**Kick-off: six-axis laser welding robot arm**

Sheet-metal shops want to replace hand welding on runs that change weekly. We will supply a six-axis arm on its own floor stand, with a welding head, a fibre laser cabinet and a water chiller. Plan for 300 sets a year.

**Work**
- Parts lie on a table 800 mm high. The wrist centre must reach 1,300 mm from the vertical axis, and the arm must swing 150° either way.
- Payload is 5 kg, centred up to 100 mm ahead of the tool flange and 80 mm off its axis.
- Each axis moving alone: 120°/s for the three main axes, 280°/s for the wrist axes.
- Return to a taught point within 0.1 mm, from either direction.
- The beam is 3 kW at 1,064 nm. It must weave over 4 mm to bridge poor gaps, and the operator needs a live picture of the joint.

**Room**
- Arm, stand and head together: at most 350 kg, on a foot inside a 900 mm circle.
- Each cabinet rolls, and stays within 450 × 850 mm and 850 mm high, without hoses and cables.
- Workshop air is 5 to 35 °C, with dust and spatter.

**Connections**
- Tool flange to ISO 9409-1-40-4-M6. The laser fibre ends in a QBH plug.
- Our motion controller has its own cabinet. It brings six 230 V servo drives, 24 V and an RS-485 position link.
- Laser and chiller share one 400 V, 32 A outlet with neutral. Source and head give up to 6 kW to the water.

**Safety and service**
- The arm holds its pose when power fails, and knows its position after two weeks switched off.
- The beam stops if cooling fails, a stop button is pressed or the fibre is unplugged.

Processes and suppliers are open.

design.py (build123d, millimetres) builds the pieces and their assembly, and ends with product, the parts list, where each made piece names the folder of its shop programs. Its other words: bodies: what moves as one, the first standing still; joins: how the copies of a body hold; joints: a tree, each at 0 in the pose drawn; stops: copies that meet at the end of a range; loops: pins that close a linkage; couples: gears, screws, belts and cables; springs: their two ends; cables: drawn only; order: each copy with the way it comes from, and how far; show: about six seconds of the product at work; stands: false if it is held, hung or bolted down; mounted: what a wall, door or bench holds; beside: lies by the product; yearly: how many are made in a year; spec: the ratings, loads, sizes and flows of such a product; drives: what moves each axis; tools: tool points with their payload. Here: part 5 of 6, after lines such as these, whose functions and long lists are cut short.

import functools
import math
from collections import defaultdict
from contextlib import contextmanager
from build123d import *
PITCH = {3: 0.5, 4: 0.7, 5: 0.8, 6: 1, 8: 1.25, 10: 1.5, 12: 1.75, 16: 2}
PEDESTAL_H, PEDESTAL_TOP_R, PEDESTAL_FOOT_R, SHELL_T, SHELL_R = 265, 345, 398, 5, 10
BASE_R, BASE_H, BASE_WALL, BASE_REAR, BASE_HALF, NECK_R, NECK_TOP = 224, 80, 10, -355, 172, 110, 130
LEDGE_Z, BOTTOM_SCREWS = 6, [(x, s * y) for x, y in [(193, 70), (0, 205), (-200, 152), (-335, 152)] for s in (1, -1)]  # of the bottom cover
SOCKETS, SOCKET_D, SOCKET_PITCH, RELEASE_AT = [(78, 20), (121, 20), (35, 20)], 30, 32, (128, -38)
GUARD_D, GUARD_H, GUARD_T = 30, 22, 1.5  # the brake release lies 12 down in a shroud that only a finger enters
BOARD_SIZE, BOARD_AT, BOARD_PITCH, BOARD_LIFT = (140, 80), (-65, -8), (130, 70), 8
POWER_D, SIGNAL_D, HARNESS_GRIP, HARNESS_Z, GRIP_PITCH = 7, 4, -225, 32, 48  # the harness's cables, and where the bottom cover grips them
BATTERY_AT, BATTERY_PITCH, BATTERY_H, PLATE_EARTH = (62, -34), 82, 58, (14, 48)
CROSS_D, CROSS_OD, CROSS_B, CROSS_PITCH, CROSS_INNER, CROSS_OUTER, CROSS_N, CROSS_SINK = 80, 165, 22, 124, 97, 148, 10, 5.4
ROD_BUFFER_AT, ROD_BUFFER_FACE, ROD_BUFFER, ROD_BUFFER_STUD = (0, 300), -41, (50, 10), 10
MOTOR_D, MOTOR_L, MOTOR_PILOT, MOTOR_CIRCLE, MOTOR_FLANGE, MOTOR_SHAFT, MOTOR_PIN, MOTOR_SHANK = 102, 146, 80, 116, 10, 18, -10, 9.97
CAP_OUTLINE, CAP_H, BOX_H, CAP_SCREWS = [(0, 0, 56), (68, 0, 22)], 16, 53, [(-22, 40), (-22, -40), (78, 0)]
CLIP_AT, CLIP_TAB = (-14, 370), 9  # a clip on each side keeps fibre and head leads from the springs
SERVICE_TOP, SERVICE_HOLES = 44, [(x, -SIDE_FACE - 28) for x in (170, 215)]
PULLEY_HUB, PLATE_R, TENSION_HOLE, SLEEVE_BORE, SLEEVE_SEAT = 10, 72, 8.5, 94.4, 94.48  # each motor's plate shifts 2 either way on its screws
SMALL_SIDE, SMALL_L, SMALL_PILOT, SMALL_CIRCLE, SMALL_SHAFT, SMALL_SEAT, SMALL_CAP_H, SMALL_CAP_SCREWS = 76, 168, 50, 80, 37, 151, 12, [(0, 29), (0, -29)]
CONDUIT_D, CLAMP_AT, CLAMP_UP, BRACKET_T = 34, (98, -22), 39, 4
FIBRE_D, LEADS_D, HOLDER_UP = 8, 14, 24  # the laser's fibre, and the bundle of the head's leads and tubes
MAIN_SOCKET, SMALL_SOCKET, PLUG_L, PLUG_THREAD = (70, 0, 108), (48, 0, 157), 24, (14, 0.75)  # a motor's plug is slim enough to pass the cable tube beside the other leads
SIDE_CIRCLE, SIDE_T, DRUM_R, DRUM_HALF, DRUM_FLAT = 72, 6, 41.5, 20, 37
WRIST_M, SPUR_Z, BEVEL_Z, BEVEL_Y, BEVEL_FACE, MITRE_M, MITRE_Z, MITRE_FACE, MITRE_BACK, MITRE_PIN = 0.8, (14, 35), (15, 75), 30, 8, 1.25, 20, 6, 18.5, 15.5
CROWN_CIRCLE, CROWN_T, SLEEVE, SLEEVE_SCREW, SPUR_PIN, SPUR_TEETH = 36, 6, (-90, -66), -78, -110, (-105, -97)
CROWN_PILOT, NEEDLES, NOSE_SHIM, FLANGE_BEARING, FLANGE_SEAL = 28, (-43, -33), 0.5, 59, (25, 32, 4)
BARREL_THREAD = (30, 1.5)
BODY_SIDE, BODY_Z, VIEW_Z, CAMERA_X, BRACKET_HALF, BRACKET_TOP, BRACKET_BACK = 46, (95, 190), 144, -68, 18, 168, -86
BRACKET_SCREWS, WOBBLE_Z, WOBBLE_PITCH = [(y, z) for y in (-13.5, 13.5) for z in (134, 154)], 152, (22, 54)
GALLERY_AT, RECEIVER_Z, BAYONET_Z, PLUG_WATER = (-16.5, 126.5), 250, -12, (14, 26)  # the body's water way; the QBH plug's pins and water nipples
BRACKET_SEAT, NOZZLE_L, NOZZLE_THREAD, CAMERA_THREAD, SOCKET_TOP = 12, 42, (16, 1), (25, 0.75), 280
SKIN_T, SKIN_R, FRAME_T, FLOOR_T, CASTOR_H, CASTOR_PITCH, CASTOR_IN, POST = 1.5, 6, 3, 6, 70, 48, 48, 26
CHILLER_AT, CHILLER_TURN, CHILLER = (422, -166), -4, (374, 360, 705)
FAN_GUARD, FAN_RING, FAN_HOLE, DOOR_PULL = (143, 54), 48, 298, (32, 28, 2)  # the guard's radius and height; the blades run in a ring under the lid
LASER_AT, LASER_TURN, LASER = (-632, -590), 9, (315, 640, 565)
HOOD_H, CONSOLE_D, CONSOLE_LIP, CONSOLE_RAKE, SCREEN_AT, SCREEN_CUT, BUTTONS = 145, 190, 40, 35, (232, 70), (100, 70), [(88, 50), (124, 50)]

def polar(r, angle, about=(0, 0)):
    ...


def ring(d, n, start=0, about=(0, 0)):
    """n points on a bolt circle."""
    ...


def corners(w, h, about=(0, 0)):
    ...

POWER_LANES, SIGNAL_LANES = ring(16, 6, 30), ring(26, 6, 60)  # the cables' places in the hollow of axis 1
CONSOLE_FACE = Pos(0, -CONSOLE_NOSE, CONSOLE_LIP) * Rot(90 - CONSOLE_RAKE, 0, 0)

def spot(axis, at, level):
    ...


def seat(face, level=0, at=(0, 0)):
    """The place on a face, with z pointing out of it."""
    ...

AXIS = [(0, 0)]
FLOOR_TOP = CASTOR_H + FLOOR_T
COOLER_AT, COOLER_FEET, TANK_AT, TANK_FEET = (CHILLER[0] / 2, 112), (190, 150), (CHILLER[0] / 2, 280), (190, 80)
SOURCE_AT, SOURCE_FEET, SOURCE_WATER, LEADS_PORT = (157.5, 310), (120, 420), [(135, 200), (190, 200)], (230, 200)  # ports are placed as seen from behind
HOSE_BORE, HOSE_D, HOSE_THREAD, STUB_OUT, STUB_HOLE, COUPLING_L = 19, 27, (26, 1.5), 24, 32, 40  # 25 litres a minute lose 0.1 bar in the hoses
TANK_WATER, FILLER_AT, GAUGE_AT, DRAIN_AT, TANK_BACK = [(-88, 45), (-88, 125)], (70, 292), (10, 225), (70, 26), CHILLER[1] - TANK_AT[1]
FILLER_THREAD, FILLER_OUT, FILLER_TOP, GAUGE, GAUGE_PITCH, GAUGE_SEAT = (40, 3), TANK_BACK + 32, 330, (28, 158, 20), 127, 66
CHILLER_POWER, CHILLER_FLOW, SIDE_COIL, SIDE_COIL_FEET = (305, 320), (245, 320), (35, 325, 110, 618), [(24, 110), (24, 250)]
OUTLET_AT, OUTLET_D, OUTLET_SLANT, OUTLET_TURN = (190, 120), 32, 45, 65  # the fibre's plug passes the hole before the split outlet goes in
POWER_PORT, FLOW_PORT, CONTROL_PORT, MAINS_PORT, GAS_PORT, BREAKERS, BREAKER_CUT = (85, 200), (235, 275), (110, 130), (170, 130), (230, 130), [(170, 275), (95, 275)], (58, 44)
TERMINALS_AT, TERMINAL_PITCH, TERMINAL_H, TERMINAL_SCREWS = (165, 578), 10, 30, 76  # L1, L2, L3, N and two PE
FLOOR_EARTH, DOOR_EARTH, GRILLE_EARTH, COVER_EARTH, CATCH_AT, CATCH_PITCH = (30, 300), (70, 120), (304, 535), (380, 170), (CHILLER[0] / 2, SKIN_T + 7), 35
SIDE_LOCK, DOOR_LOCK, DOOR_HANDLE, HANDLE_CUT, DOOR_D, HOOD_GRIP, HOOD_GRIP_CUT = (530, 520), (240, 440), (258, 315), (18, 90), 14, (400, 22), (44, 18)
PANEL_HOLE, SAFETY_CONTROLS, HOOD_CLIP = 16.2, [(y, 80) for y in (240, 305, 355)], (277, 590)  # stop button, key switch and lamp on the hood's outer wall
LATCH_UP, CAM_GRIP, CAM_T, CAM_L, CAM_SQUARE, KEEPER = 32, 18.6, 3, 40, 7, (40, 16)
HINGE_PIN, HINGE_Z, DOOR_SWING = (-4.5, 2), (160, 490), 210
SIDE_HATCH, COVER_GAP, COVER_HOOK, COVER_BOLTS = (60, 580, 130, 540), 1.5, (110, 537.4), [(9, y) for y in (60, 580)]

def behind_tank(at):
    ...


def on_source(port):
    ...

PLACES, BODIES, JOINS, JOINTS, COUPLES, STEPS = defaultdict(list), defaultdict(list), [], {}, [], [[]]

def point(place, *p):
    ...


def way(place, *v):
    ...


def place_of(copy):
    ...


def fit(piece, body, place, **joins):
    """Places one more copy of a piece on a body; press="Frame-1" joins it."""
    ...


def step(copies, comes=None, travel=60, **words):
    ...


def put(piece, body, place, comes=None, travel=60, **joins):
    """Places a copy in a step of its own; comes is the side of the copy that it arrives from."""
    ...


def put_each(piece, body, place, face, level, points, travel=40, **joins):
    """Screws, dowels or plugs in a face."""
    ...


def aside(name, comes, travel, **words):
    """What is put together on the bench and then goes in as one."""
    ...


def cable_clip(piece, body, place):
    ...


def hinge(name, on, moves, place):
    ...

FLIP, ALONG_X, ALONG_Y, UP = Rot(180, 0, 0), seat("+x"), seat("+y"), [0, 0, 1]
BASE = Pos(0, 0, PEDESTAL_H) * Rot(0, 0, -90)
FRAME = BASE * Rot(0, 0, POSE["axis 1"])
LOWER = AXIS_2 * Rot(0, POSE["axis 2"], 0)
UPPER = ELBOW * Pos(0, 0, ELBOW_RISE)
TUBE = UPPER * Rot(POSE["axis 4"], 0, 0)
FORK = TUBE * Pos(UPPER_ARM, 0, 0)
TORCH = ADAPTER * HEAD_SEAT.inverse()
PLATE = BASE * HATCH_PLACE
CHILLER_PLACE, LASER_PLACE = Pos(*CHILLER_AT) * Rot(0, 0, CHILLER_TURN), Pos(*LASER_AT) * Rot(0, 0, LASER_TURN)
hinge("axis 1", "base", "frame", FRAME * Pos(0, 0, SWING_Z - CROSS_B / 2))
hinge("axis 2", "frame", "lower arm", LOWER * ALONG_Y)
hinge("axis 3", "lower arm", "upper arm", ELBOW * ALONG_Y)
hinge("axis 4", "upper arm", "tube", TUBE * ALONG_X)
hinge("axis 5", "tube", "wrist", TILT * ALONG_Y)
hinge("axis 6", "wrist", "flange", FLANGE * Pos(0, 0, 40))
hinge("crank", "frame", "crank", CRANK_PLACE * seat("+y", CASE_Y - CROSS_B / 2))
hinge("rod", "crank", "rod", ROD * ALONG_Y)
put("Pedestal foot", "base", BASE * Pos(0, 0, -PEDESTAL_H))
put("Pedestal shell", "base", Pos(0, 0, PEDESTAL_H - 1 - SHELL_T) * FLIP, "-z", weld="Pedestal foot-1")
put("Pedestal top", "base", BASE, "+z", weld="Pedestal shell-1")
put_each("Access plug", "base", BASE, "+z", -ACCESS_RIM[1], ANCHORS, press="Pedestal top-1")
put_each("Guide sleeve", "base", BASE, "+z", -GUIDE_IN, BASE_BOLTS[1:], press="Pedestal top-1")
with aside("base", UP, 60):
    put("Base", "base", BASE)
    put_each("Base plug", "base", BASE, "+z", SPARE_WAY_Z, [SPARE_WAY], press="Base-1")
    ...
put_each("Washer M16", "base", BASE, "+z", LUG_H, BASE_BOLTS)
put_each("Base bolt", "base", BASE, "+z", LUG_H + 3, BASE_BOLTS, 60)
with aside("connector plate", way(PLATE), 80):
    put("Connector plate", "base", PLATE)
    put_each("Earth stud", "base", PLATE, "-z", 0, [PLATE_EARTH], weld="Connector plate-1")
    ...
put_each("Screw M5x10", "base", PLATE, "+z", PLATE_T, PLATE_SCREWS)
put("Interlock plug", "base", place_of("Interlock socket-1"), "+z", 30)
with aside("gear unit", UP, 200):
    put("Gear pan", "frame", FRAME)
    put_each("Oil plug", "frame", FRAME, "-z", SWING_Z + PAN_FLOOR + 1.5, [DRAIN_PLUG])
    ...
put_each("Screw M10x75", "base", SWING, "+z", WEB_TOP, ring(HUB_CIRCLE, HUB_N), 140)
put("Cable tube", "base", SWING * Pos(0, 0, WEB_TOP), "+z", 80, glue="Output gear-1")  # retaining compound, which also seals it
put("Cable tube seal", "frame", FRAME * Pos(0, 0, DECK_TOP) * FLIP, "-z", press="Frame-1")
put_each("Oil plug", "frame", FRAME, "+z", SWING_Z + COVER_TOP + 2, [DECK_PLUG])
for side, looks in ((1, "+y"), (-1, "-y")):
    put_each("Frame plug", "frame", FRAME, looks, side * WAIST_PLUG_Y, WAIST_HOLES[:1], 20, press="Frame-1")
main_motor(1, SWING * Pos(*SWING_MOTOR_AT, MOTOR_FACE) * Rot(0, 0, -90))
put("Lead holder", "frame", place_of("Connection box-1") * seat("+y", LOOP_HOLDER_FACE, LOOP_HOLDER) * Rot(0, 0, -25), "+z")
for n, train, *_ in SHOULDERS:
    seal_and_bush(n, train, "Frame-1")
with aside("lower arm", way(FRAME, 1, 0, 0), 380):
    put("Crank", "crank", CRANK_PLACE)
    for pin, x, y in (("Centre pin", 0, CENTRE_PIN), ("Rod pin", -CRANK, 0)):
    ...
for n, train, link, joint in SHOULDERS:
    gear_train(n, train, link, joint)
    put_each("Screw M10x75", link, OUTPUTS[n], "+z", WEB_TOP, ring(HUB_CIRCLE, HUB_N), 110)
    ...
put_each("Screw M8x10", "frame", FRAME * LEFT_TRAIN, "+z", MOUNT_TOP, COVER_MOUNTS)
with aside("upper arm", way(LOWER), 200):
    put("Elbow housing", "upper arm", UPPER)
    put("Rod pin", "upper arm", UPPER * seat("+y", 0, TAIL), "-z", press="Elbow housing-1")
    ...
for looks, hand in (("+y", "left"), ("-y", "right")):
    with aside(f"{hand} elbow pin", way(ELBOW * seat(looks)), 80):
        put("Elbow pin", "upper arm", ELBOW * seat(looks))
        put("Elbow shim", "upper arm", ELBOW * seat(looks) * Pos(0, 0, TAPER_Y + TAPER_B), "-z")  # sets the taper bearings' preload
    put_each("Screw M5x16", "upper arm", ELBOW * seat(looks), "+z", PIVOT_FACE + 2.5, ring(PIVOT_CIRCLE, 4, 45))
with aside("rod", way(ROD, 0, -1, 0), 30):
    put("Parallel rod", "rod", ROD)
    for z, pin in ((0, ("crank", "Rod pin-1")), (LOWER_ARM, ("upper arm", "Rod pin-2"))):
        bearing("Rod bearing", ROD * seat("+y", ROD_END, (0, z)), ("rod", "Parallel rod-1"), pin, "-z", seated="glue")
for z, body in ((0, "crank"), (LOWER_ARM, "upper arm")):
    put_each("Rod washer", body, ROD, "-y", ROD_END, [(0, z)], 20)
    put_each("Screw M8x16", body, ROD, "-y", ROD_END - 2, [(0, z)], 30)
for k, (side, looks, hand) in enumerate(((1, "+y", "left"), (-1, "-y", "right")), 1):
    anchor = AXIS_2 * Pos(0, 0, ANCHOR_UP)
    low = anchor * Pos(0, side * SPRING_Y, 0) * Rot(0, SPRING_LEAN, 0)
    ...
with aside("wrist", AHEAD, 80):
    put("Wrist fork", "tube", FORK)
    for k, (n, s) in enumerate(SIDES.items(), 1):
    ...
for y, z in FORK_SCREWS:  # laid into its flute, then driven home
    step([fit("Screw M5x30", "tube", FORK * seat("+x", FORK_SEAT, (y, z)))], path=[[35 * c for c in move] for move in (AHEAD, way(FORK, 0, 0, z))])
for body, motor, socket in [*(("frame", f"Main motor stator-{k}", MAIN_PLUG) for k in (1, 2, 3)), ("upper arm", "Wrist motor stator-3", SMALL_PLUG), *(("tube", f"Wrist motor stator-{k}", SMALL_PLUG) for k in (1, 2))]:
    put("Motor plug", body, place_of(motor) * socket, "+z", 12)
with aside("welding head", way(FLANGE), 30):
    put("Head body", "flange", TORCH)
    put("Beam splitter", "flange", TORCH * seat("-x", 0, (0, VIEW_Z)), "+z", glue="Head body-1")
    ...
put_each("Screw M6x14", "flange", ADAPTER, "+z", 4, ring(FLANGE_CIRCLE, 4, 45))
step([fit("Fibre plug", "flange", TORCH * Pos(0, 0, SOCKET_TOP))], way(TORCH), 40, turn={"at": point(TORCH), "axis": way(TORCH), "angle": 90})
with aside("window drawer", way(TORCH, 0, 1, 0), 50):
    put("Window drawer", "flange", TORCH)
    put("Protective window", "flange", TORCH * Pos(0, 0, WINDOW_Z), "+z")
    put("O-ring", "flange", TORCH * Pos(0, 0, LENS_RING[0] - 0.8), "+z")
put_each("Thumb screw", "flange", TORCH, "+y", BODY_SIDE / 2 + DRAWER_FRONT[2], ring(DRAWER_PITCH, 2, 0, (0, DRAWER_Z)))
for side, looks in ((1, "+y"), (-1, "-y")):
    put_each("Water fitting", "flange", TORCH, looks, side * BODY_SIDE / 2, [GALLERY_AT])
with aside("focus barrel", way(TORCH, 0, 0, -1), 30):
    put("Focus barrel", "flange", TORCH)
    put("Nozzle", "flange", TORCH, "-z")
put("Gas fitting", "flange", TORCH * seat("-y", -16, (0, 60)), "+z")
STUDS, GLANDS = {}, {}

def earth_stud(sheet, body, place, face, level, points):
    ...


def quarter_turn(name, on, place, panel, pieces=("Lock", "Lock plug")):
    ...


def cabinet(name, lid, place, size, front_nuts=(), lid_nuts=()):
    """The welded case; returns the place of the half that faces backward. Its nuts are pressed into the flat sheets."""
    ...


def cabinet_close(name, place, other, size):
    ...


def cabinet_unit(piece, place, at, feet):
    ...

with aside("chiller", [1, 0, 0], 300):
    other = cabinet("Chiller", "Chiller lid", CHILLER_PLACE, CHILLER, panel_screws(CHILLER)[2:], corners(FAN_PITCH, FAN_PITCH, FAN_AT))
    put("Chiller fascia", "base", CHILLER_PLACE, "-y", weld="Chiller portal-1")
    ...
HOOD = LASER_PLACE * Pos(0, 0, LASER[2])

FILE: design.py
with aside("laser cabinet", [-1, 0, 0], 300):
    other = cabinet("Laser", "Laser deck", LASER_PLACE, LASER)
    for place in (LASER_PLACE, other):
        put("Lock keeper", "base", place, "-z", 30, weld="Laser deck-1")
    with aside("hood", UP, 60):
        put_each("Clinch nut", "base", HOOD, "-z", HOOD_H - SKIN_T, [HOOD_CLIP], press=put("Hood", "base", HOOD, weld="Laser deck-1"))
    put("Hood end", "base", HOOD, "+y", weld="Hood-1")
    put("Console", "base", HOOD, "+z")
    for x in (0, LASER[0] - SKIN_T):
        put("Console cheek", "base", HOOD * Pos(x, 0, 0), "+z", weld=["Console-1", "Laser deck-1"])
    with aside("laser door", way(LASER_PLACE, 0, -1, 0), 60):
        earth_stud(put("Laser door", "door", LASER_PLACE), "door", LASER_PLACE, "+y", SKIN_T - DOOR_D, [DOOR_EARTH])
    for place in (LASER_PLACE * Pos(0, 0, z) for z in HINGE_Z):
        step([fit("Door hinge", "base", place, weld="Laser side-1"), fit("Door hinge leaf", "door", place, weld="Laser door-1")], way(place, -1, 0, 0))
    hinge("door", "base", "door", LASER_PLACE * Pos(*HINGE_PIN, HINGE_Z[0]) * FLIP)
    JOINTS["door"].update(range=[0, DOOR_SWING], after={"door latch": 90, "door lock": 90}, holds_by="hand")
    quarter_turn("door latch", "door", LASER_PLACE * seat("-y", -DOOR_D, DOOR_HANDLE) * Pos(0, LATCH_UP), "Laser door-1", ("Door handle", "Door lever"))
    quarter_turn("door lock", "door", LASER_PLACE * seat("-y", -DOOR_D, DOOR_LOCK), "Laser door-1")
    for hand, place in (("left", LASER_PLACE), ("right", other)):
        with aside(f"{hand} service cover", None, 0, path=[[0, 0, -8], [60 * c for c in way(place, -1, 0, 0)]]):
            cover = put("Service cover", "base", place)
            put_each("Cover hook", "base", place, "+x", -COVER_GAP, [COVER_HOOK], weld=cover)
            earth_stud(cover, "base", place, "+x", -COVER_GAP, [COVER_EARTH])
        put_each("Button screw M6x8", "base", place, "-z", CASTOR_H - SKIN_T, COVER_BOLTS)
        quarter_turn(f"{hand} lock", "base", place * seat("-x", -COVER_GAP - SKIN_T, SIDE_LOCK) * Rot(0, 0, -90), cover)
    cabinet_unit("Laser source", LASER_PLACE, SOURCE_AT, SOURCE_FEET)
    put("Mains terminals", "base", LASER_PLACE * Pos(*TERMINALS_AT, FLOOR_TOP), "+y", 120)
    step([fit("Screw M5x10", "base", LASER_PLACE * Pos(*p, FLOOR_TOP + 4)) for p in ring(TERMINAL_SCREWS, 2, 0, TERMINALS_AT)], path=[[0, 0, 40], [120 * c for c in way(LASER_PLACE, 0, 1, 0)]])
    place = HOOD * CONSOLE_FACE * Pos(*SCREEN_AT)
    step([fit("Screen", "base", place, clamp="Console-1"), fit("Screen glass", "base", place)], way(place))
    put_each("Push button", "base", HOOD * CONSOLE_FACE, "+z", 0, BUTTONS, clamp="Console-1")
    put("Fibre outlet", "base", HOOD * Pos(*OUTLET_AT, HOOD_H) * Rot(0, 0, OUTLET_TURN), "+z", snap="Console-1")
    cable_clip("Fibre clip", "base", HOOD * Pos(*HOOD_CLIP, HOOD_H))
    put("Hood grip", "base", HOOD * seat("+x", LASER[0], HOOD_GRIP), "+z", clamp="Hood-1")
    for piece, at in zip(("Emergency stop", "Key switch", "Emission lamp"), SAFETY_CONTROLS):
        put(piece, "base", HOOD * seat("-x", 0, at), "+z", clamp="Hood-1")
    cabinet_close("Laser", LASER_PLACE, other, LASER)
    put_each("Hose coupling", "base", other, "-y", -STUB_OUT, SOURCE_WATER)
put("Mains plug", "base", LASER_PLACE * seat("+y", LASER[1] + 230, (35, 35)), "-y")


# ---------------------------------------------------------------- cables


def on(body, place, *points, shift=(0, 0, 0)):
    """Corners of a cable's way, fixed to a body."""
    return [(body, (place * Pos(Vector(p) + Vector(shift))).position) for p in points]


def cable(d, finish, way_, widest=400):
    """A cable along corners, each rounded as widely as its neighbours let it."""
    bodies, p = zip(*way_)
    runs = [b - a for a, b in zip(p, p[1:])]
    ways = [run.normalized() for run in runs]
    bends = [0, *(math.tan(math.radians(u.get_angle(v)) / 2) + 1e-6 for u, v in zip(ways, ways[1:])), 0]
    room = [run.length / max(a + b, 1e-6) for run, a, b in zip(runs, bends, bends[1:])]
    through = [(bodies[0], p[0], ways[0])]
    for k, (u, v) in enumerate(zip(ways, ways[1:]), 1):
        r = min(room[k - 1], room[k], widest)
        for at, heading in ((p[k] - u * r * bends[k], u), (p[k] + (v - u) * (r * (math.hypot(1, bends[k]) - 1) / max((v - u).length, 1e-6)), u + v), (p[k] + v * r * bends[k], v)):
            if (at - through[-1][1]).length > d and (at - p[-1]).length > d:
                through.append((bodies[k], at, heading.normalized()))
    through.append((bodies[-1], p[-1], ways[-1]))
    return {"d": d, "finish": finish, "through": [[body, [round(c, 2) for c in at], [round(c, 4) for c in heading]] for body, at, heading in through]}


def to_motor(n, lane, side):
    """Through the harness grip to the plug of motor n; lane is the cable's place in the hollow of axis 1. Some 600 lie free beyond the grip, and twist by 0.3 degrees a millimetre at most."""
    shift = (*lane, -lane[0])
    trunk = on("base", BASE, (HARNESS_GRIP - 62, 0, HARNESS_Z), (0, 0, HARNESS_Z), (0, 0, NECK_TOP + 10), shift=shift) + on("frame", FRAME, (0, 0, 245), (0, 0, 290), shift=shift)
    plug = on("frame" if n <= 3 else "upper arm" if n == 4 else "tube", place_of(f"Motor plug-{n}"), (0, side, PLUG_L + (36 if n <= 4 else 55)), (0, side, PLUG_L))
    if n <= 3:
        return trunk + (on("frame", FRAME, (-70, 40, 300), (-80, 165, 285)) if n == 1 else on("frame", FRAME, (-76, 0, 285), (-72, 160 if n == 3 else -160, 258), shift=(0, 0, side))) + plug
    trunk += on("frame", FRAME, (-95, -30, 345), shift=shift) + on("lower arm", LOWER, (-230, -25, 5), (-90, -20, 0), (5, -20, 0), (5, -20, 520), (-90, -20, 520), (-130, -110, 500), shift=shift)
    trunk += on("upper arm", UPPER, (-240, -90, -205), shift=shift)
    return trunk + on("upper arm", UPPER, (-310, -20, -190), (-315, -150, -150), shift=shift) * (n > 4) + plug  # this loop winds round the motors as axis 4 turns


def out_of(place, size, port, start=28, reach=80, height=8):
    """Out from a port in a cabinet's back, and down to the floor."""
    x, z = size[0] - port[0], port[1]
    return on("base", place, (x, size[1] + start, z), (x, size[1] + reach, z), (x, size[1] + 1.5 * reach, height))


def source_port(port):
    return on("base", SOURCE, spot("y", on_source(port), 240))


def terminal(pole, row, up=24):
    """Down into a pole of the mains terminals, on the cord's side (row 1) or the other (row -1)."""
    at = (pole - 2.5) * TERMINAL_PITCH, 12 * row
    return on("base", place_of("Mains terminals-1"), (*at, TERMINAL_H + up), (*at, TERMINAL_H))


def core(port, k, spread, length=16):
    """One of five cores, where it leaves its cable's sheath behind a gland."""
    return on("base", GLANDS[port], (0, 0, -8), (0, 0, -8 - length), shift=(*polar(spread, 72 * k), 0))


def earth_lead(sheet, body, floor, k, *between):
    """From a panel that opens or comes off to stud k of its cabinet's floor."""
    return cable(3, EARTH, on(body, STUDS[sheet][0], (0, 0, 12), (0, 0, 26)) + list(between) + on("base", STUDS[floor][k], (0, 0, 50), (0, 0, 12)), 20)


RESOLVER_PLUGS, BOARD_PLUGS = [(-50 + 20 * k, 30) for k in range(6)], {"bus": (40, -30), "battery": (10, -30)}  # on the board
POLES = [("red rubber", (-1, 0, 0)), ("black rubber", (1, 0, 0))]
BOARD, SOURCE, OUTLET = place_of("Measurement board-1"), place_of("Laser source-1"), place_of("Fibre outlet-1") * Rot(0, 90 - OUTLET_SLANT, 0)
COOLER, LIVE_CORES = place_of("Condensing unit-1"), ["#6b4226 rubber", "black rubber", "grey rubber", "#2f5fc0 rubber"]  # L1, L2, L3, N
LOOP_RING, FRONT_RING = (place * Pos(0, 0, HOLDER_UP) for place in PLACES["Lead holder"])
ARM_EYE, HOOD_EYE, LEAD_EYE, ELBOW_EYE = (place * Pos(d / 2 + CLIP_TAB, 0, d / 2 + 2) for piece, d in (("Fibre clip", FIBRE_D), ("Lead clip", LEADS_D)) for place in PLACES[piece])
REAR_RING = place_of("Conduit clamp-1") * Pos(0, 0, CLAMP_UP)
# 635 of conduit lie between the rings, in a bow to the left; wound round the tube by axis 4 at -150 it needs 601.
CONDUIT = (on("upper arm", REAR_RING, (-55, 0, 6), (-15, 0, 0), (12, 0, 0), (53, 0, 0)) + on("upper arm", UPPER, (222, 84, 160), (316, 143, 157)) + on("tube", TUBE, (404, 173, 105), (473, 153, 30))
           + on("tube", FRONT_RING, (-53, 0, 0), (-12, 0, 0), (12, 0, 0), (36, 0, 0), (64, -12, -3)))
PORT_UP, EARTH, VALVE, BREAKER, CHILLER_BREAKER = LEADS_PORT[1] - FLOOR_TOP, "#7fae2a rubber", place_of("Gas valve-1"), place_of("Main breaker-1"), place_of("Chiller breaker-1")
# 485 of the head's leads hang between the upper clip and the grommet; axis 3 needs 385 of them at -65.
ELBOW_LOOP = (on("lower arm", ELBOW_EYE, (0, 45, 0), (0, 0, 0), (0, -35, 0)) + on("lower arm", LOWER, (160, -72, 482), (265, -130, 438))
              + on("upper arm", UPPER, (265, -165, -25), (*SERVICE_HOLES[0], -30), (*SERVICE_HOLES[0], SERVICE_TOP - 2)))
TO_CABINET = (source_port(LEADS_PORT) + on("base", SOURCE, (-72.5, 420, PORT_UP)) + on("base", BASE, (-550, -690, -80), (-560, -510, -120), (-330, -400, -160))
              + on("frame", LOOP_RING, (-300, 0, 0), (0, 0, 0), (60, 0, 0), shift=(0, 0, -6))
              + on("frame", FRAME, (-150, 60, 520), (-90, -150, 540), (20, -150, 620)) + on("lower arm", LEAD_EYE, (0, -130, 0), (0, 30, 0)) + ELBOW_LOOP
              + on("upper arm", UPPER, (*SERVICE_HOLES[0], 75), (40, -125, 75)) + on("upper arm", REAR_RING, (-120, 0, 15)))
# Nothing ties the leads between the conduit's holder and their ends on the head: this loop gives axes 5 and 6 their slack.
LEAD_CUFF = on("wrist", FORK, (-72, -91, 18), (-56, -79, 37))
ROUND_WRIST = on("tube", FORK, (-50, -10, -88)) + on("wrist", FORK, (-100, -185, -110), (-160, -170, -45)) + LEAD_CUFF + on("wrist", FORK, (-24, -55, 75))
TO_HEAD = TO_CABINET + CONDUIT + ROUND_WRIST
# The robot's controller stands in a cabinet of its own and is left out; its cables end at the power and signal sockets.
# Rail                  Source                          Feeds
# 230 V, 3 phases, 12 A controller, servo drives 1-3    main motors (4.5 A, peak 11 A): power socket, 7 mm cables, 4 x 0.75 mm2 with earth, motor plugs
# 230 V, 3 phases, 4 A  controller, servo drives 4-6    wrist motors (1.3 A, peak 3 A): power socket, 7 mm cables, motor plugs
# 24 V, 4 A             controller, brake contactor     six spring brakes, a pair in each motor's cable; the button on the plate frees them by hand
# 24 V, 0.5 A           controller, by the signal socket measurement board: it excites and reads the six resolvers over the 4 mm cables and answers on RS-485
# 7.2 V, 4.5 Ah         battery, charged at 90 mA       the board's turn counters (8.3 mA) while the controller is off, for 20 days; a 40 h week puts in 2.5 Ah and takes 1.1
# 24 V, 0.5 A           controller, stop chain          signal socket, interlock socket, 8 mm cable of 12 cores to the source: two stop channels each way, beam on, gas on
# 400 V 3N PE, 25 A     plug, terminals, main breaker   the laser source (15 A) and the chiller's breaker; PE goes unswitched from the terminals to source, chiller and both floors
# 400 V 3N PE, 10 A     chiller's breaker, 10 mm cable  the chiller's contactor box: compressor (4.4 A a phase), pump (L1 to N, 2 A), fan (L2 to N, 2.3 A), temperature controller (L3 to N)
# 24 V, 20 mA           laser source, 7 mm lead         water interlock: flow switch and the controller's temperature relay in series; no flow, hot water, a dead chiller or a cut lead opens it
# 24 V, 2 A             laser source                    touch screen, start and stop buttons, key switch, emission lamp, gas valve, and camera and wobble unit through the conduit
# The hood's emergency stop and the controller's lie in series in both channels: any of them opens the motor and brake contactors and the source's interlock.
# The source emits only with its key on, its water flowing, the break-sensing wire in the fibre's sheath whole and the fibre's plug locked in the receiver, which bridges its contacts.
# Fibre and head leads hang in a loop behind the pedestal for axis 1; axis 2 draws from it through the ring on the frame. Leads of one bundle share a centre line, and their straps aren't drawn
CABLES = [
    *[cable(POWER_D, "black rubber", on("base", PLATE, (*SOCKETS[1], -18), (*SOCKETS[1], -32)) + on("base", BASE, (-280, -SOCKETS[1][0], HARNESS_Z)) + to_motor(n, lane, -3), 36) for n, lane in enumerate(POWER_LANES, 1)],
    *[cable(SIGNAL_D, "grey rubber", on("base", BOARD, (*RESOLVER_PLUGS[n - 1], 1.6), (*RESOLVER_PLUGS[n - 1], 22)) + on("base", BASE, (-290, 60, HARNESS_Z)) + to_motor(n, lane, 3), 36) for n, lane in enumerate(SIGNAL_LANES, 1)],
    cable(4, "grey rubber", on("base", PLATE, (*SOCKETS[0], -18), (*SOCKETS[0], -38)) + on("base", BOARD, (*BOARD_PLUGS["bus"], 28), (*BOARD_PLUGS["bus"], 1.6)), 16),
    *[cable(1.6, finish, on("base", PLATE, (*BATTERY_AT, -BATTERY_H), (*BATTERY_AT, -BATTERY_H - 10), shift=pole) + on("base", BOARD, (*BOARD_PLUGS["battery"], 30), (*BOARD_PLUGS["battery"], 1.6), shift=pole), 14) for finish, pole in POLES],
    *[cable(1.6, finish, on("base", PLATE, (*RELEASE_AT, GUARD_T - 16), (*RELEASE_AT, -34), (*SOCKETS[1], -34), (*SOCKETS[1], -18), shift=pole), 14) for finish, pole in POLES],
    # Stop chain and beam command, from the signal socket to the laser source
    cable(6, "grey rubber", on("base", PLATE, (*SOCKETS[0], -18), (*SOCKETS[0], -40), (*SOCKETS[2], -40), (*SOCKETS[2], -18))),
    cable(8, "grey rubber", on("base", place_of("Interlock plug-1"), (0, 0, 62), (0, 0, 130)) + on("base", BASE, (-480, -90, 8 - PEDESTAL_H)) + on("base", Pos(), (-330, 350, 8), (-550, 265, 8))
          + out_of(LASER_PLACE, LASER, CONTROL_PORT)[::-1] + source_port(CONTROL_PORT), 80),
    # Laser fibre with a break-sensing wire in its sheath, bent to 100 or wider up to the straight, armoured end that it has at the plug
    cable(FIBRE_D, "#e6c820 rubber", on("base", LASER_PLACE, (*polar(-42, OUTLET_TURN, OUTLET_AT), FLOOR_TOP + 400)) + on("base", OUTLET, (0, 0, -60), (0, 0, -12), (0, 0, 44), (0, 0, 100)) + on("base", HOOD_EYE, (0, -90, 0), (0, 260, 0))
          + on("base", BASE, (-620, -560, 150), (-330, -400, -140)) + on("frame", LOOP_RING, (-300, 0, 0), (0, 0, 0), (130, 0, 0), shift=(0, 0, 8)) + on("frame", FRAME, (-20, 100, 560), (95, 78, 640))
          + on("lower arm", ARM_EYE, (0, 120, 0), (0, 0, 0), (0, -80, 0))
          + on("upper arm", UPPER, (-185, 85, -240), (-190, -95, -225), (-30, -170, -135), (-34, -135, 60), (20, -30, 136), (122, 30, 128), (215, 72, 40))
          + on("tube", TUBE, (386, 66, -48), (470, -30, -85), (561, -72, 26)) + on("flange", TORCH, (-190, -15, 530), (0, 0, 530), (0, 0, SOCKET_TOP + 80))),
    cable(13, "stainless steel", on("flange", TORCH, (0, 0, 408), (0, 0, SOCKET_TOP + 80))),
    # Conduit with its end cuff, and in it the leads of camera and wobble unit, the cooling water, which passes the fibre's plug and then the head's body, and the shield gas
    cable(CONDUIT_D, "black plastic", CONDUIT),
    cable(CONDUIT_D + 5, "grey plastic", on("upper arm", REAR_RING, (-80, 0, 10), (-13, 0, 0))),
    cable(LEADS_D + 6, "black rubber", LEAD_CUFF),
    cable(4, "black rubber", TO_HEAD + on("flange", TORCH, (-115, -45, 275), (CAMERA_X, -42, 262), (CAMERA_X, -16, 262))),
    cable(4, "black rubber", TO_HEAD + on("flange", TORCH, (-120, 15, 262), (-60, 30, 245), (10, 30, 228), (33, 0, 205), (33, 0, WOBBLE_Z + 21))),
    cable(6, "black plastic", TO_HEAD + on("flange", TORCH, (-105, -45, 245), (0, -48, SOCKET_TOP + PLUG_WATER[1]), (0, -16, SOCKET_TOP + PLUG_WATER[1]))),
    cable(6, "black plastic", on("flange", TORCH, (0, -16, SOCKET_TOP + PLUG_WATER[0]), (0, -42, SOCKET_TOP + PLUG_WATER[0]), spot("y", GALLERY_AT, -58), spot("y", GALLERY_AT, -35))),
    cable(6, "black plastic", TO_HEAD + on("flange", TORCH, (-108, 10, 215), spot("y", GALLERY_AT, 68), spot("y", GALLERY_AT, 35))),
    cable(4, "black plastic", on("base", VALVE, (0, 0, 40), (0, 0, 66)) + on("base", SOURCE, (-72.5, 262, PORT_UP)) + TO_HEAD[1:] + on("flange", TORCH, (-105, -30, 245), (-90, -35, 130), (0, -65, 60), (0, -28, 60))),
    # Cooling water from the pump to the source, and back through flow switch and evaporator to the tank; the refrigerant lines of the side coil
    *[cable(HOSE_D, "black rubber", out_of(LASER_PLACE, LASER, port, STUB_OUT + COUPLING_L, 230, HOSE_D / 2) + on("base", Pos(), *floor, shift=(0, 0, HOSE_D / 2))
            + out_of(CHILLER_PLACE, CHILLER, behind_tank(at), STUB_OUT + COUPLING_L, reach, HOSE_D / 2)[::-1], 150)
      for port, at, reach, floor in zip(SOURCE_WATER, TANK_WATER, (160, 240), ([(-640, 610, 0), (560, 610, 0)], [(-710, 720, 0), (600, 720, 0)]))],
    cable(22, "stainless steel", on("base", TANK, (TANK_WATER[1][0] + 6, 30, 329)) + on("base", COOLER, (63, -2, 400), (63, -2, 300)), 75),
    cable(22, "stainless steel", on("base", TANK, (87, 20, 316), (87, 20, 409)) + on("base", COOLER, (87, 24, 409), (87, 24, 300)), 70),
    *[cable(8, "copper", on("base", CHILLER_PLACE, (44, 95, z), (75, 95, z), (75, 57, z))) for z in (130, 470)],
    # The chiller's supply of five cores: three phases and neutral from its breaker to its contactor box, and earth from the mains terminals to its stud
    cable(10, "black rubber", on("base", GLANDS[CHILLER_POWER], (0, 0, -8)) + out_of(CHILLER_PLACE, CHILLER, CHILLER_POWER) + on("base", Pos(), (500, 540, 8), (-560, 520, 8))
          + out_of(LASER_PLACE, LASER, POWER_PORT, reach=200)[::-1] + on("base", GLANDS[POWER_PORT], (0, 0, -8)), 120),
    *[cable(3, finish, core(POWER_PORT, k, 2.8, 37) + on("base", CHILLER_BREAKER, (15 - 10 * k, -42, -45), (15 - 10 * k, -22, -45)), 20) for k, finish in enumerate(LIVE_CORES)],
    *[cable(3, finish, core(CHILLER_POWER, k, 2.8) + on("base", TANK, (-120, 32, 268 - 10 * k), (-120, 15, 268 - 10 * k)), 20) for k, finish in enumerate(LIVE_CORES)],
    cable(3, EARTH, core(POWER_PORT, 4, 2.8, 30) + terminal(5, 1, 50), 20),
    cable(3, EARTH, core(CHILLER_POWER, 4, 2.8, 13) + on("base", STUDS["Chiller floor-1"][0], (0, 0, 90), (0, 0, 12)), 20),
    # Water interlock, from the chiller's contactor box to the source, and the wiring in the cabinets
    cable(7, "grey rubber", on("base", TANK, (-58, 15, CHILLER_FLOW[1] - FLOOR_TOP)) + out_of(CHILLER_PLACE, CHILLER, CHILLER_FLOW, reach=110) + on("base", Pos(), (670, 780, 8), (-660, 780, 8), (-730, 600, 8))
          + out_of(LASER_PLACE, LASER, FLOW_PORT, reach=320)[::-1] + source_port(FLOW_PORT), 120),
    cable(10, "black rubber", on("base", TANK, (-100, -35, 280), (-100, -35, 375)) + on("base", COOLER, (-40, 25, 375), (-40, 25, 330)), 40),
    *[cable(6, "black rubber", on("base", TANK, (-118, v, 280), (-118, v, 400), (-100, v - 20, 480)) + end, 30) for v, end in (
        (-25, on("base", place_of("Display-1"), (-30, 0, -110), (-30, 0, -40))), (-10, on("base", place_of("Fan-1"), (0, 0, -FAN_RING - 50), (0, 0, -FAN_RING))))],
    *[cable(4, "black rubber", on("base", HOOD * CONSOLE_FACE, (*at, -deep), (*at, -deep - 50)) + on("base", SOURCE, (at[0] - SOURCE_AT[0], -220, 450), (at[0] - SOURCE_AT[0], -220, 400)), 30)
      for at, deep in ((SCREEN_AT, 25), (BUTTONS[0], 20), (BUTTONS[1], 20))],
    *[cable(4, "black rubber", on("base", HOOD, (deep, y, z), (80, y, z)) + on("base", LASER_PLACE, (80, y, FLOOR_TOP + 400)), 30) for (y, z), deep in zip(SAFETY_CONTROLS, (28, 20, 20))],
    *[cable(1.6, finish, on("base", VALVE, (-32, 0, 35), (-32, 0, 88.5), shift=pole)) for finish, pole in POLES],
    # Mains from the plug through gland, terminals and breaker to the source and the chiller's breaker, and the earth leads
    cable(12.5, "black rubber", on("base", place_of("Mains plug-1"), (0, 0, 0), (0, 0, -70)) + on("base", GLANDS[MAINS_PORT], (0, 0, 90), (0, 0, -8)), 45),
    *[cable(3.6, finish, core(MAINS_PORT, k, 3.4, 10) + terminal(k, 1), 20) for k, finish in enumerate([*LIVE_CORES, EARTH])],
    *[cable(3.6, finish, on("base", BREAKER, (15 - 10 * k, -22, -45), (15 - 10 * k, -40, -45)) + on("base", SOURCE, (5 * k - 12, 266, 124)) + terminal(k, -1, 40), 30) for k, finish in enumerate(LIVE_CORES)],
    cable(3.6, EARTH, on("base", STUDS["Laser floor-1"][0], (0, 0, 12), (0, 0, TERMINAL_H + 14)) + terminal(5, -1, 14), 20),
    cable(3.6, EARTH, on("base", SOURCE, (22.5, 240, 80)) + terminal(4, -1, 50), 20),
    cable(12.5, "black rubber", on("base", BREAKER, (10, 0, -55), (10, 0, -90))),
    cable(8, "black rubber", on("base", BREAKER, (-15, 0, -55), (-15, 0, -85)) + on("base", CHILLER_BREAKER, (0, 0, -85), (0, 0, -55))),
    cable(3, EARTH, on("base", PLATE, (*SOCKETS[1], -18), (*SOCKETS[1], -29), (*PLATE_EARTH, -29), (*PLATE_EARTH, -12)), 10),
    cable(3, EARTH, on("base", STUDS["Chiller floor-1"][1], (0, 0, 12), (0, 0, 110)) + on("base", TANK, (134, 20, 110)), 12),
    cable(3, EARTH, on("base", STUDS["Laser floor-1"][2], (0, 0, 12), (0, 0, 40)) + on("base", SOURCE, (-100, -10, 40)), 12),
    earth_lead("Chiller door-1", "base", "Chiller floor-1", 1, *on("base", CHILLER_PLACE, (346, 50, 535), (346, 90, 480))),
    earth_lead("Chiller back-1", "base", "Chiller floor-1", 1, *on("base", CHILLER_PLACE, (344, 335, 124))),

    earth_lead("Laser back-1", "base", "Laser floor-1", 1, *on("base", LASER_PLACE, (285, 570, 110))),
    earth_lead("Laser door-1", "door", "Laser floor-1", 2, *on("base", LASER_PLACE, (120, 45, 200), (30, 50, 160))),
    *[earth_lead(f"Service cover-{k}", "base", "Laser floor-1", 3 - k) for k in (1, 2)],
]


# ---------------------------------------------------------------- parts list


def threads(d, face, level, points, depth, pitch=None, male=False):
    """Threads that run depth into a face."""
    return [{"male": male, "d": d, "pitch": pitch or PITCH[d], "from": point(seat(face, level, p)), "to": point(seat(face, level, p), 0, 0, -depth)} for p in points]


def bought(name, material=None, finish=None, grams=None, threads=None, **words):
    given = {"bought": name, "material": material, "finish": finish, "grams": grams, "threads": threads, **words}
    return {word: value for word, value in given.items() if value}


ORANGE, CREAM, GREY, BLACK = "#e8501e paint", "#ebe0d2 paint", "#8f9090 paint", "black plastic"
# The motors are a supplier's robot series, with flanges and shafts made to the arm's drawing.
MAIN_MOTOR = "AC servo motor 1.1 kW, 3.5 N m, 3000 rpm, 230 V, with resolver and 24 V spring brake"
WRIST_MOTOR = "AC servo motor 200 W, 0.64 N m, 3000 rpm, 230 V, with resolver and 24 V spring brake"
MAIN_BEARING = "bolted crossed roller bearing 80 x 165 x 22, static 50.9 kN"
TUBE_BEARING = "thin section bearing 90 x 115 x 13, radial, sealed, 17 kN"
ELBOW_BEARING = "taper roller bearing 30204, 20 x 47 x 15.25"
MID_BEARING = "taper roller bearing 30202, 15 x 35 x 11.75"
ROD_BEARING = "double-row angular contact ball bearing 3004, sealed, 20 x 42 x 16, static 9.6 kN"
NEEDLE_BEARING = "drawn cup needle bearing HK1210, 12 x 16 x 10"
WOBBLE = "rotary wedge wobble cassette for 3 kW, aperture 16, circle 0 to 5, with brushless motor 24 V 10 W, 6000 rpm"
THERMOSTAT = "chiller temperature controller 230 V with display, clip-in"
TOUCH_SCREEN = "touch screen 4.3 inch 24 V 4 W, clip-in"
LOCK = "quarter-turn cabinet lock 16 mm with detent and spring clip"
LATCH = "cabinet latch 26 x 98, quarter-turn lever with detent, clip-in"
HINGE = "weld-on butt hinge 54 mm"
SPINDLE_THREAD = threads(5, "-z", 0.1 - CAM_GRIP - CAM_T, AXIS, 12)
PLANNED = {
    "Tilt housing": {"threads": threads(BARREL_THREAD[0], "+x", DRUM_FLAT, AXIS, 15, BARREL_THREAD[1])},
    "Wrist nose": {"threads": threads(BARREL_THREAD[0], "+z", DRUM_FLAT + NOSE_SHIM - 3, AXIS, 11.5, BARREL_THREAD[1], True)},
    "Head body": {"threads": threads(BARREL_THREAD[0], "-z", BODY_Z[0], AXIS, 10, BARREL_THREAD[1]) + threads(BARREL_THREAD[0], "+z", BODY_Z[1], AXIS, 10, BARREL_THREAD[1])},
    "Focus barrel": {"threads": threads(BARREL_THREAD[0], "-z", BODY_Z[0] + 3, AXIS, 6, BARREL_THREAD[1], True) + threads(NOZZLE_THREAD[0], "-z", NOZZLE_L, AXIS, 9, NOZZLE_THREAD[1])},
    "Collimator barrel": {"threads": threads(BARREL_THREAD[0], "+z", BODY_Z[1] - 3, AXIS, 6, BARREL_THREAD[1], True) + threads(BARREL_THREAD[0], "+z", RECEIVER_Z, AXIS, 10, BARREL_THREAD[1])},
    "Nozzle": {"threads": threads(NOZZLE_THREAD[0], "-z", NOZZLE_L + 2, AXIS, 6, NOZZLE_THREAD[1], True)},
}
MADE = [
    ("mild steel S235", ORANGE, ["Pedestal foot", "Pedestal shell", "Pedestal top", "Bottom cover", "Connector plate", "Horn", "Service bracket", "Conduit bracket"]),
    ("cast iron", ORANGE, ["Base", "Gear pan", "Frame", "Gear cover"]),
    ("ductile iron", ORANGE, ["Crank", "Parallel rod"]),
    ("aluminium A356", ORANGE, ["Lower arm", "Elbow housing", "Roll cover", "Wrist fork", "Motor cap", "Connection box"]),
    ("aluminium 6061-T6", ORANGE, ["Belt housing", "Motor plate", "Wrist motor cap", "Nose plate", "Wrist side cover", "Tilt housing", "Wrist nose"]),
    ("structural steel S355", ORANGE, ["Arm tube", "Spring eye"]),
    ("structural steel S355", "blackened steel", ["Swing stop"]),
    ("spring steel", ORANGE, ["Balancing spring"]),
    ("case-hardening steel 16MnCr5", "ground steel", ["Output gear", "Pinion shaft", "First wheel", "Motor pinion", "Roll gear", "Roll pinion shaft", "Roll wheel", "Roll motor pinion", "Shaft pinion", "Wrist wheel"]),
    ("alloy steel 42CrMo4", "steel", ["Rod pin", "Centre pin", "Spring pin", "Cross shaft", "Tool flange"]),
    ("alloy steel 42CrMo4", ORANGE, ["Elbow pin"]),
    ("steel C45", "steel", ["Cable tube", "Eccentric bush", "Roll bush", "Drive shaft", "Bearing sleeve", "Needle spacer", "Inner spacer", "Outer spacer", "Rod washer"]),
    ("aluminium 6061-T6", "black paint", ["Head adapter", "Head bracket"]),
    ("aluminium 6061-T6", "aluminium", ["Head body", "Window drawer", "Focus barrel", "Collimator barrel", "Lens ring"]),
    ("copper", "nickel", ["Nozzle"]),
    ("FR4", "green plastic", ["Measurement board"]),
    ("mild steel S235", CREAM, ["Chiller floor"]),
    ("mild steel S235", GREY, ["Laser floor"]),
    ("steel DC01", CREAM, ["Chiller post", "Chiller side", "Chiller vent side", "Chiller portal", "Chiller lid", "Chiller fascia", "Chiller door", "Chiller back"]),
    ("steel DC01", GREY, ["Laser side", "Laser portal", "Laser deck", "Laser back", "Hood", "Hood end", "Service cover", "Lock keeper"]),
    ("steel DC01", "#e9e7e6 paint", ["Laser door"]),
    ("steel DC01", ORANGE, ["Console", "Console cheek"]),
]
PIECES = {
    **{name: {"folder": name.lower().replace(" ", "_"), "material": material, "finish": finish, **PLANNED.get(name, {})} for material, finish, names in MADE for name in names},
    "Screw M3x6": bought("ISO4762 M3x6"),
    "Screw M3x8": bought("ISO4762 M3x8"),
    "Screw M3x10": bought("ISO4762 M3x10", finish=ORANGE),
    "Screw M4x16": bought("ISO4762 M4x16", finish=ORANGE),
    "Screw M4x20": bought("ISO4762 M4x20", finish=ORANGE),
    "Screw M4x45": bought("ISO4762 M4x45"),
    "Screw M4x70": bought("ISO4762 M4x70"),
    "Screw M5x10": bought("ISO4762 M5x10"),
    "Screw M5x12": bought("ISO4762 M5x12"),
    "Screw M5x16": bought("ISO4762 M5x16"),
    "Screw M5x25": bought("ISO4762 M5x25"),
    "Screw M5x30": bought("ISO4762 M5x30", finish=ORANGE),
    "Screw M5x60": bought("ISO4762 M5x60"),
    "Screw M6x14": bought("ISO4762 M6x14"),
    "Screw M6x20": bought("ISO4762 M6x20", finish=ORANGE),
    "Screw M8x16": bought("ISO4762 M8x16"),
    "Screw M8x25": bought("ISO4762 M8x25", finish=ORANGE),
    "Screw M8x30": bought("ISO4762 M8x30", finish=ORANGE),
    "Screw M10x75": bought("ISO4762 M10x75"),
    "Screw M12x8": bought("ISO4762 M12x8", finish=ORANGE),
    "Button screw M6x8": bought("ISO7380 M6x8"),
    "Button screw M6x10": bought("ISO7380 M6x10"),
    "Button screw M6x12": bought("ISO7380 M6x12"),
    "Set screw M4x5": bought("ISO4026 M4x5"),
    "Set screw M5x10": bought("ISO4026 M5x10"),
    "Set screw M5x6": bought("ISO4026 M5x6"),
    "Pin 4x16": bought("ISO2338 4x16"),
    "Pin 6x12": bought("ISO2338 6x12"),
    "Pin 8x20": bought("ISO2338 8x20"),
    "Coiled pin 2.5x12": bought("coiled spring pin ISO 8748 2.5 x 12, heavy duty, 5.5 kN", "spring steel", "steel", 0.4),
    "Coiled pin 2.5x16": bought("coiled spring pin ISO 8748 2.5 x 16, heavy duty, 5.5 kN", "spring steel", "steel", 0.5),
    "Coiled pin 3x18": bought("coiled spring pin ISO 8748 3 x 18, heavy duty, 7.6 kN", "spring steel", "steel", 0.8),
    "Coiled pin 3x8": bought("coiled spring pin ISO 8748 3 x 8, heavy duty, 7.6 kN", "spring steel", "steel", 0.4),
    "Bearing 688 outer": bought("BEARING 688"),
    "Bearing 688 inner": bought("BEARING 688"),
    "Bearing 6800 outer": bought("BEARING 6800"),
    "Bearing 6800 inner": bought("BEARING 6800"),
    "Bearing 6900 outer": bought("BEARING 6900"),
    "Bearing 6900 inner": bought("BEARING 6900"),
    "Bearing 6804 outer": bought("BEARING 6804"),
    "Bearing 6804 inner": bought("BEARING 6804"),
    "Bearing 6004 outer": bought("BEARING 6004"),
    "Bearing 6004 inner": bought("BEARING 6004"),
    "Base bolt": bought("ISO4017 M16x50"),
    "Tie screw": bought("motor tie screw, M5 thread, 160 long, with hexagon socket", "steel", ORANGE, 26, threads(5, "-z", -160, AXIS, 22, male=True)),
    "Washer M16": bought("ISO7089 M16"),
    "End washer": bought("large washer ISO 7093 M8", "steel", "zinc steel", 6),
    "Shim ring": bought("shim ring DIN 988 15 x 21 x 1", "steel", "steel", 1.3),
    "Roll shim": bought("shim ring 10 x 14 x 1", "steel", "steel", 0.6),
    "Key 6x14": bought("parallel key DIN 6885 A 6 x 6 x 14", "steel", "steel", 3.6),
    "Key 4x10": bought("parallel key DIN 6885 A 4 x 4 x 10", "steel", "steel", 1.2),
    "Eye bush": bought("sintered bronze bush 14 x 18 x 14", "sintered bronze", "bronze", 10),
    "Oil plug": bought("screw plug M12 with collar and seal", "steel", ORANGE, 11, threads(12, "+z", 0, AXIS, 8, male=True)),
    "Main bearing outer": bought(MAIN_BEARING, "bearing steel", "ground steel", 1479),
    "Main bearing inner": bought(MAIN_BEARING, "bearing steel", "ground steel", 1121, threads(5, "+z", CROSS_B, ring(CROSS_INNER, CROSS_N), CROSS_B)),
    "Tube bearing outer": bought(TUBE_BEARING, "bearing steel", "ground steel", 150),
    "Tube bearing inner": bought(TUBE_BEARING, "bearing steel", "ground steel", 130),
    "Elbow bearing outer": bought(ELBOW_BEARING, "bearing steel", "ground steel", 40),
    "Elbow bearing inner": bought(ELBOW_BEARING, "bearing steel", "ground steel", 80),
    "End cap": bought("gearbox sealing cap 25 x 7, nbr on a steel cup", "rubber NBR", "black rubber", 5),
    "Hub seal": bought("rotary shaft seal 80 x 100 x 10, type A, nbr", "rubber NBR", "black rubber", 45),
    "Cable tube seal": bought("rotary shaft seal 40 x 80 x 10, type A, nbr", "rubber NBR", "black rubber", 45),
    "Tube seal": bought("rotary shaft seal 95 x 115 x 8, type A, nbr", "rubber NBR", "black rubber", 45),
    "Elbow seal": bought("rotary shaft seal 28 x 47 x 7, type A, nbr", "rubber NBR", "black rubber", 12),
    "Main motor stator": bought(MAIN_MOTOR, "steel", ORANGE, 3600, threads(4, "+z", MOTOR_L, CAP_SCREWS, 10) + threads(PLUG_THREAD[0], "-z", MAIN_SOCKET[2], [MAIN_SOCKET[:2]], 6.2, PLUG_THREAD[1])),
    "Main motor rotor": bought(MAIN_MOTOR, "steel", "steel", 1400),
    "Wrist motor stator": bought(WRIST_MOTOR, "steel", ORANGE, 1500, threads(4, "+z", SMALL_L, SMALL_CAP_SCREWS, 11) + threads(PLUG_THREAD[0], "+x", SMALL_SOCKET[0], [SMALL_SOCKET[1:]], 6.2, PLUG_THREAD[1])),
    "Wrist motor rotor": bought(WRIST_MOTOR, "steel", "steel", 500),
    "Motor pulley": bought("timing pulley HTD 3M, 16 teeth, flanged, 9 mm belt, bore 8", "aluminium", "aluminium", 8, threads(4, "+x", 9, [(0, PULLEY_HUB)], 5)),
    "Shaft pulley": bought("timing pulley HTD 3M, 64 teeth, plain, 9 mm belt, bore 8, cross-drilled", "aluminium", "aluminium", 78),
    "Timing belt": bought("timing belt round-tooth 3 mm, 9 wide, endless, 225 long, 75 teeth", "rubber", "black rubber", 4.4, flexible=True),
    "Bevel pinion": bought("bevel pinion shaft, module 0.8, 15 teeth, hardened and lapped", "hardened steel", "ground steel", 42),
    "Crown wheel": bought("bevel ring gear, module 0.8, 75 teeth, hardened and lapped", "hardened steel", "ground steel", 80, threads(3, "-z", DRUM_HALF - BEVEL_Y, ring(CROWN_CIRCLE, 4), CROWN_T)),
    "Mitre gear": bought("mitre gear, module 1.25, 20 teeth, bore 10, hardened and lapped", "hardened steel", "ground steel", 17),
    "Buffer": bought("polyurethane stop buffer 46 x 50 x 22 on a steel core", "polyurethane", "black rubber", 190),
    "Window boot": bought("domed rubber blanking plug for a 54 x 58 opening", "rubber NBR", "black rubber", 65),
    "Centre cap": bought("self-adhesive cover cap 28", "PA6", BLACK, 2),
    "Power socket": bought("flanged circular connector, 24 poles, 400 V 16 A, keyed", "aluminium", "nickel", 60),
    "Signal socket": bought("flanged circular inlet socket, 19 poles, 24 V supply and bus, 5 A, keyed", "aluminium", "nickel", 55),
    "Push button": bought("push button 16 mm, 24 V 5 A, clip-in", "PA6", BLACK, 12),
    "Lock": bought(LOCK, "zinc", "chrome", 22),
    "Lock plug": bought(LOCK, "zinc", "chrome", 14, SPINDLE_THREAD),
    "Battery": bought("NiMH battery pack 7.2 V 4.5 Ah, six 4/3A cells, with fuse and lead", "ABS", BLACK, 390),
    "Washer M4": bought("hardened thick washer 4.3 x 14 x 2", "hardened steel", "steel", 2.2),
    "Clinch nut": bought("CLINCH M6"),
    "Elbow shim": bought("shim ring DIN 988 20 x 28 x 1", "steel", "steel", 2.3),
    "Tube shim": bought("laminated shim ring 90 x 98 x 1", "steel", "steel", 9),
    "Short pulley spacer": bought("steel spacer ring 8 x 10.5 x 2", "steel", "steel", 0.6),
    "Long pulley spacer": bought("steel spacer ring 8 x 10.5 x 8", "steel", "steel", 2.2),
    "Earth stud": bought("earth stud: wide-flange weld stud M5 x 12 with ring lug, toothed washer and nut", "mild steel S235", "zinc steel", 5),
    "Cable gland": bought("cable gland M20 x 1.5, cable 7 to 13 mm, nylon, IP68", "PA6", BLACK, 13, threads(20, "+z", 0, AXIS, 8, 1.5, True)),
    "Gland nut": bought("locknut M20 x 1.5, nylon", "PA6", BLACK, 2, threads(20, "-z", 0, AXIS, 5, 1.5)),
    "Gas valve": bought("solenoid gas valve 2/2, closed at rest, 24 V 5 W, with M20 bulkhead inlet", "brass", "brass", 260, threads(20, "+z", 0, AXIS, 10, 1.5, True)),
    "Main breaker": bought("main switch and circuit breaker, 3 poles and neutral, 400 V 25 A, rocker, clip-in", "PA6", BLACK, 210),
    "Mains plug": bought("mains plug IEC 60309, 3P+N+PE, 400 V 32 A", "PA6", "red plastic", 260),
    "Magnet catch": bought("door magnet catch 46 x 14, 4 kg", "ferrite magnet between mild steel poles", BLACK, 14),
    "Standoff": bought("hexagon standoff M3 x 8, male and female", "brass", "brass", 1.5, threads(3, "+z", 0, AXIS, 4, male=True) + threads(3, "+z", BOARD_LIFT, AXIS, 6)),
    "Conduit clamp": bought("conduit holder 34 with M6 stud", "PA6", "grey plastic", 20, threads(6, "+z", 0, AXIS, 8, male=True)),
    "Collimating lens": bought("fused silica lens 22 mm, f 60, coated for 1064 nm, 3 kW", "glass", "clear", 3),
    "O-ring": bought("ORING 18x2"),
    "Focus lens": bought("fused silica lens 22 mm, f 140, coated for 1064 nm, 3 kW", "glass", "clear", 3),
    "Protective window": bought("fused silica protective window 22 x 2, coated for 1064 nm", "glass", "clear", 2),
    "Beam splitter": bought("dichroic beam splitter in a 22 mm barrel, passes 1064 nm", "glass", "clear", 20),
    "Fold mirror": bought("rod mirror 18 mm, 45 degrees", "glass", "chrome", 7),
    "Wobble unit": bought(WOBBLE, "aluminium", "aluminium", 90),
    "Camera": bought("seam camera 24 V 3 W with lens and filter", "aluminium", "black paint", 220, threads(CAMERA_THREAD[0], "+z", 0, AXIS, 5, CAMERA_THREAD[1], True)),
    "Fibre plug": bought("QBH fibre plug, 3 kW, on a fibre cable with a break-sensing wire in its sheath", "stainless steel", "stainless steel", 160),
    "Gas fitting": bought("push-in fitting M5 for 4 mm tube", "brass", "nickel", 5, threads(5, "+z", 0, AXIS, 4, male=True)),
    "Castor": bought("cabinet castor with total lock, wheel 50, 70 high, holes 48 x 48, 60 kg", "steel", "black paint", 256),
    "Harness grip": bought("split multi-hole cable clamp block and strain relief, six holes 7 and six holes 4, two M6 inserts", "PA6", BLACK, 70, threads(6, "-z", LEDGE_Z, ring(GRIP_PITCH, 2, 90), 12)),
    "Grommet": bought("rubber grommet 14 for a 20 mm hole", "rubber NBR", "black rubber", 2),
    "Fibre outlet": bought("split rubber grommet with slanted bend guard 8, for a 32 mm hole", "rubber NBR", "black rubber", 28),
    "Fan": bought("EC axial fan 280 mm, 230 V 500 W, 3000 m3/h at 130 Pa, with wall ring and basket guard", "steel", "black paint", 4200),
    "Display": bought(THERMOSTAT, "ABS V0", "dark grey plastic", 180),
    "Display glass": bought(THERMOSTAT, "glass", "#a9bddb plastic", 8),
    "Screen": bought(TOUCH_SCREEN, "ABS V0", BLACK, 220),
    "Screen glass": bought(TOUCH_SCREEN, "glass", "#7f8582 plastic", 18),
    "Grip": bought("recessed pull handle 108 x 56, clip-in", "ABS", "dark grey plastic", 35),
    "Door handle": bought(LATCH, "zinc", "chrome", 140),
    "Door lever": bought(LATCH, "zinc", "chrome", 50, SPINDLE_THREAD),
    "Lock cam": bought("cam 40 for quarter-turn locks, square 7", "steel", "zinc steel", 12),
    "Door hinge": bought(HINGE, "mild steel S235", GREY, 26),
    "Door hinge leaf": bought(HINGE, "mild steel S235", "#e9e7e6 paint", 12),
    "Condensing unit": bought("refrigeration unit 400 V 2600 W, 3 phases, cools 7.5 kW: compressor with thermal cut-out, two condenser coils and plate evaporator", "steel", "black paint", 31000, threads(6, "-z", 0, corners(*COOLER_FEET), 9)),
    "Pump and tank": bought("coolant pump 230 V 370 W, 25 l/min at 3 bar, on a 5 litre stainless tank, with filter, flow switch and contactor box", "stainless steel", "stainless steel", 7500,
                            threads(6, "-z", 0, corners(*TANK_FEET), 9) + threads(HOSE_THREAD[0], "+y", TANK_BACK + STUB_OUT, TANK_WATER, 14, HOSE_THREAD[1], True)
                            + threads(FILLER_THREAD[0], "+z", FILLER_TOP, [(FILLER_AT[0], FILLER_OUT)], 16, FILLER_THREAD[1], True)
                            + threads(10, "+y", GAUGE_SEAT, ring(GAUGE_PITCH, 2, 90, GAUGE_AT), 14) + threads(16, "+y", TANK_BACK + 4, [DRAIN_AT], 14, 1.5)),
    "Intermediate bearing outer": bought(MID_BEARING, "bearing steel", "ground steel", 19),
    "Intermediate bearing inner": bought(MID_BEARING, "bearing steel", "ground steel", 35),
    "Coiled pin 2x6": bought("coiled spring pin ISO 8748 2 x 6, heavy duty, 3.5 kN", "spring steel", "steel", 0.1),
    "Rod bearing outer": bought(ROD_BEARING, "bearing steel", "ground steel", 55),
    "Rod bearing inner": bought(ROD_BEARING, "bearing steel", "ground steel", 35),
    "Buffer screw": bought("ISO4762 M8x25", finish="zinc steel"),
    "Rod buffer": bought("polyurethane stop buffer 50 x 10 on a steel plate with M10 stud", "polyurethane", "black rubber", 44, threads(ROD_BUFFER_STUD, "+z", 0, AXIS, 10, male=True)),
    "Access plug": bought("ribbed hole plug 46, flat head", "LDPE", "#e8501e plastic", 6),
    "Guide sleeve": bought("hardened dowel sleeve 17 x 22 x 12", "hardened steel", "ground steel", 14),
    "Belt plug": bought("ribbed hole plug 23, flat head", "LDPE", "#e8501e plastic", 2),
    "Seal sleeve": bought("thin-walled shaft wear sleeve 95 x 21, hard, plunge-ground", "hardened steel", "ground steel", 15),
    "Screw M3x12": bought("ISO4762 M3x12"),
    "Needle bearing cup": bought(NEEDLE_BEARING, "case-hardened sheet steel", "bright steel", 2.53),
    "Needle bearing needles": bought(NEEDLE_BEARING, "bearing steel 100Cr6 needles in a steel cage", "bright steel", 2.07),
    "Tilt seal": bought("rotary quad ring 66.4 x 1.78, NBR, PTFE-coated", "rubber NBR", "black rubber", 0.7),
    "Seal track": bought("hard shim ring DIN 988 63 x 80 x 0.3", "spring steel", "ground steel", 4.5),
    "Flange seal": bought("rotary shaft seal 25 x 32 x 4, type G, nbr", "rubber NBR", "black rubber", 1.3),
    "Nose shim": bought("laminated shim ring 30 x 37 x 0.5", "steel", "steel", 1.4),
    "Fibre receiver": bought("QBH receiver, 3 kW: bayonet with clamping lock ring, dust seal and interlock bridge", "stainless steel", "stainless steel", 130, threads(BARREL_THREAD[0], "+z", 0, AXIS, 7, BARREL_THREAD[1], True)),
    "Set screw M4x10": bought("ISO4026 M4x10"),
    "Thumb screw": bought("knurled thumb screw M3 x 8", "stainless steel", "stainless steel", 3, threads(3, "+z", 0, AXIS, 8, male=True)),
    "Water fitting": bought("push-in fitting M6 for 6 mm tube", "stainless steel", "stainless steel", 7, threads(6, "+z", 0, AXIS, 5, male=True)),
    "Motor plug": bought("hybrid servo plug with coupling screw, keyed: power 630 V 14 A, earth, brake and resolver", "zinc", "nickel", 28, threads(PLUG_THREAD[0], "+z", 0, AXIS, 5, PLUG_THREAD[1], True)),
    "Screw M8x10": bought("ISO4762 M8x10", finish=ORANGE),
    "Fibre clip": bought("rubber-lined P-clip 8 for an M6 screw", "steel", "black rubber", 5),
    "Lead clip": bought("rubber-lined P-clip 14 for an M6 screw", "steel", "black rubber", 7),
    "Lead holder": bought("conduit holder 34 with M6 stud, black", "PA6", BLACK, 20, threads(6, "+z", 0, AXIS, 8, male=True)),
    "Emergency stop": bought("emergency stop button 16 mm, 30 mm head, twist release, 2 NC, 24 V 5 A, clip-in", "PA6", "red plastic", 20),
    "Key switch": bought("key switch 16 mm, 2 positions, 24 V 5 A, clip-in", "zinc", "chrome", 25),
    "Emission lamp": bought("panel indicator lamp 16 mm, LED, 24 V 0.4 W, amber, clip-in", "PA6", "#f0a000 plastic", 8),
    "Chiller breaker": bought("circuit breaker, 3 poles and neutral, 400 V 10 A, motor curve, rocker, clip-in", "PA6", BLACK, 210),
    "Interlock socket": bought("flanged circular socket, 12 poles, 24 V 5 A, keyed", "aluminium", "nickel", 55, threads(SOCKET_D, "+z", 22, AXIS, 13, 1.5, True)),
    "Interlock plug": bought("circular cable plug with coupling nut, 12 poles, 24 V 5 A, keyed", "aluminium", "nickel", 70, threads(SOCKET_D, "-z", 12, AXIS, 10, 1.5)),
    "Cover hook": bought("weld-on keyhole stud, head 12, neck 5", "mild steel S235", GREY, 3),
    "Hood grip": bought("recessed finger grip 52 x 26, clip-in", "ABS", BLACK, 8),
    "Base plug": bought("ribbed hole plug 20, wide flat head", "LDPE", BLACK, 3),
    "Bracket grommet": bought("rubber grommet 14 for a 20 mm hole in 4 mm plate", "rubber NBR", "black rubber", 3),
    "Wrist shim": bought("bearing shim pack 19 x 22, 0.1 to 0.7 in steps of 0.01", "steel", "steel", 0.2),
    "Crown shim": bought("flange shim pack 19 x 41.5 with four holes, 0.1 to 0.7 in steps of 0.01", "steel", "steel", 2.4),
    "Stop sleeve": bought("polyurethane tube 22 x 28 x 44, 90 Shore A", "polyurethane", "black rubber", 12),
    "Brake button": bought("momentary push button M16 x 1, 24 V 5 A", "brass", "nickel", 20, threads(16, "+z", 0, AXIS, 14, 1, True)),
    "Button guard": bought("protective shroud 30 x 22 for a 16 mm panel hole", "aluminium", "#e6c820 paint", 12),
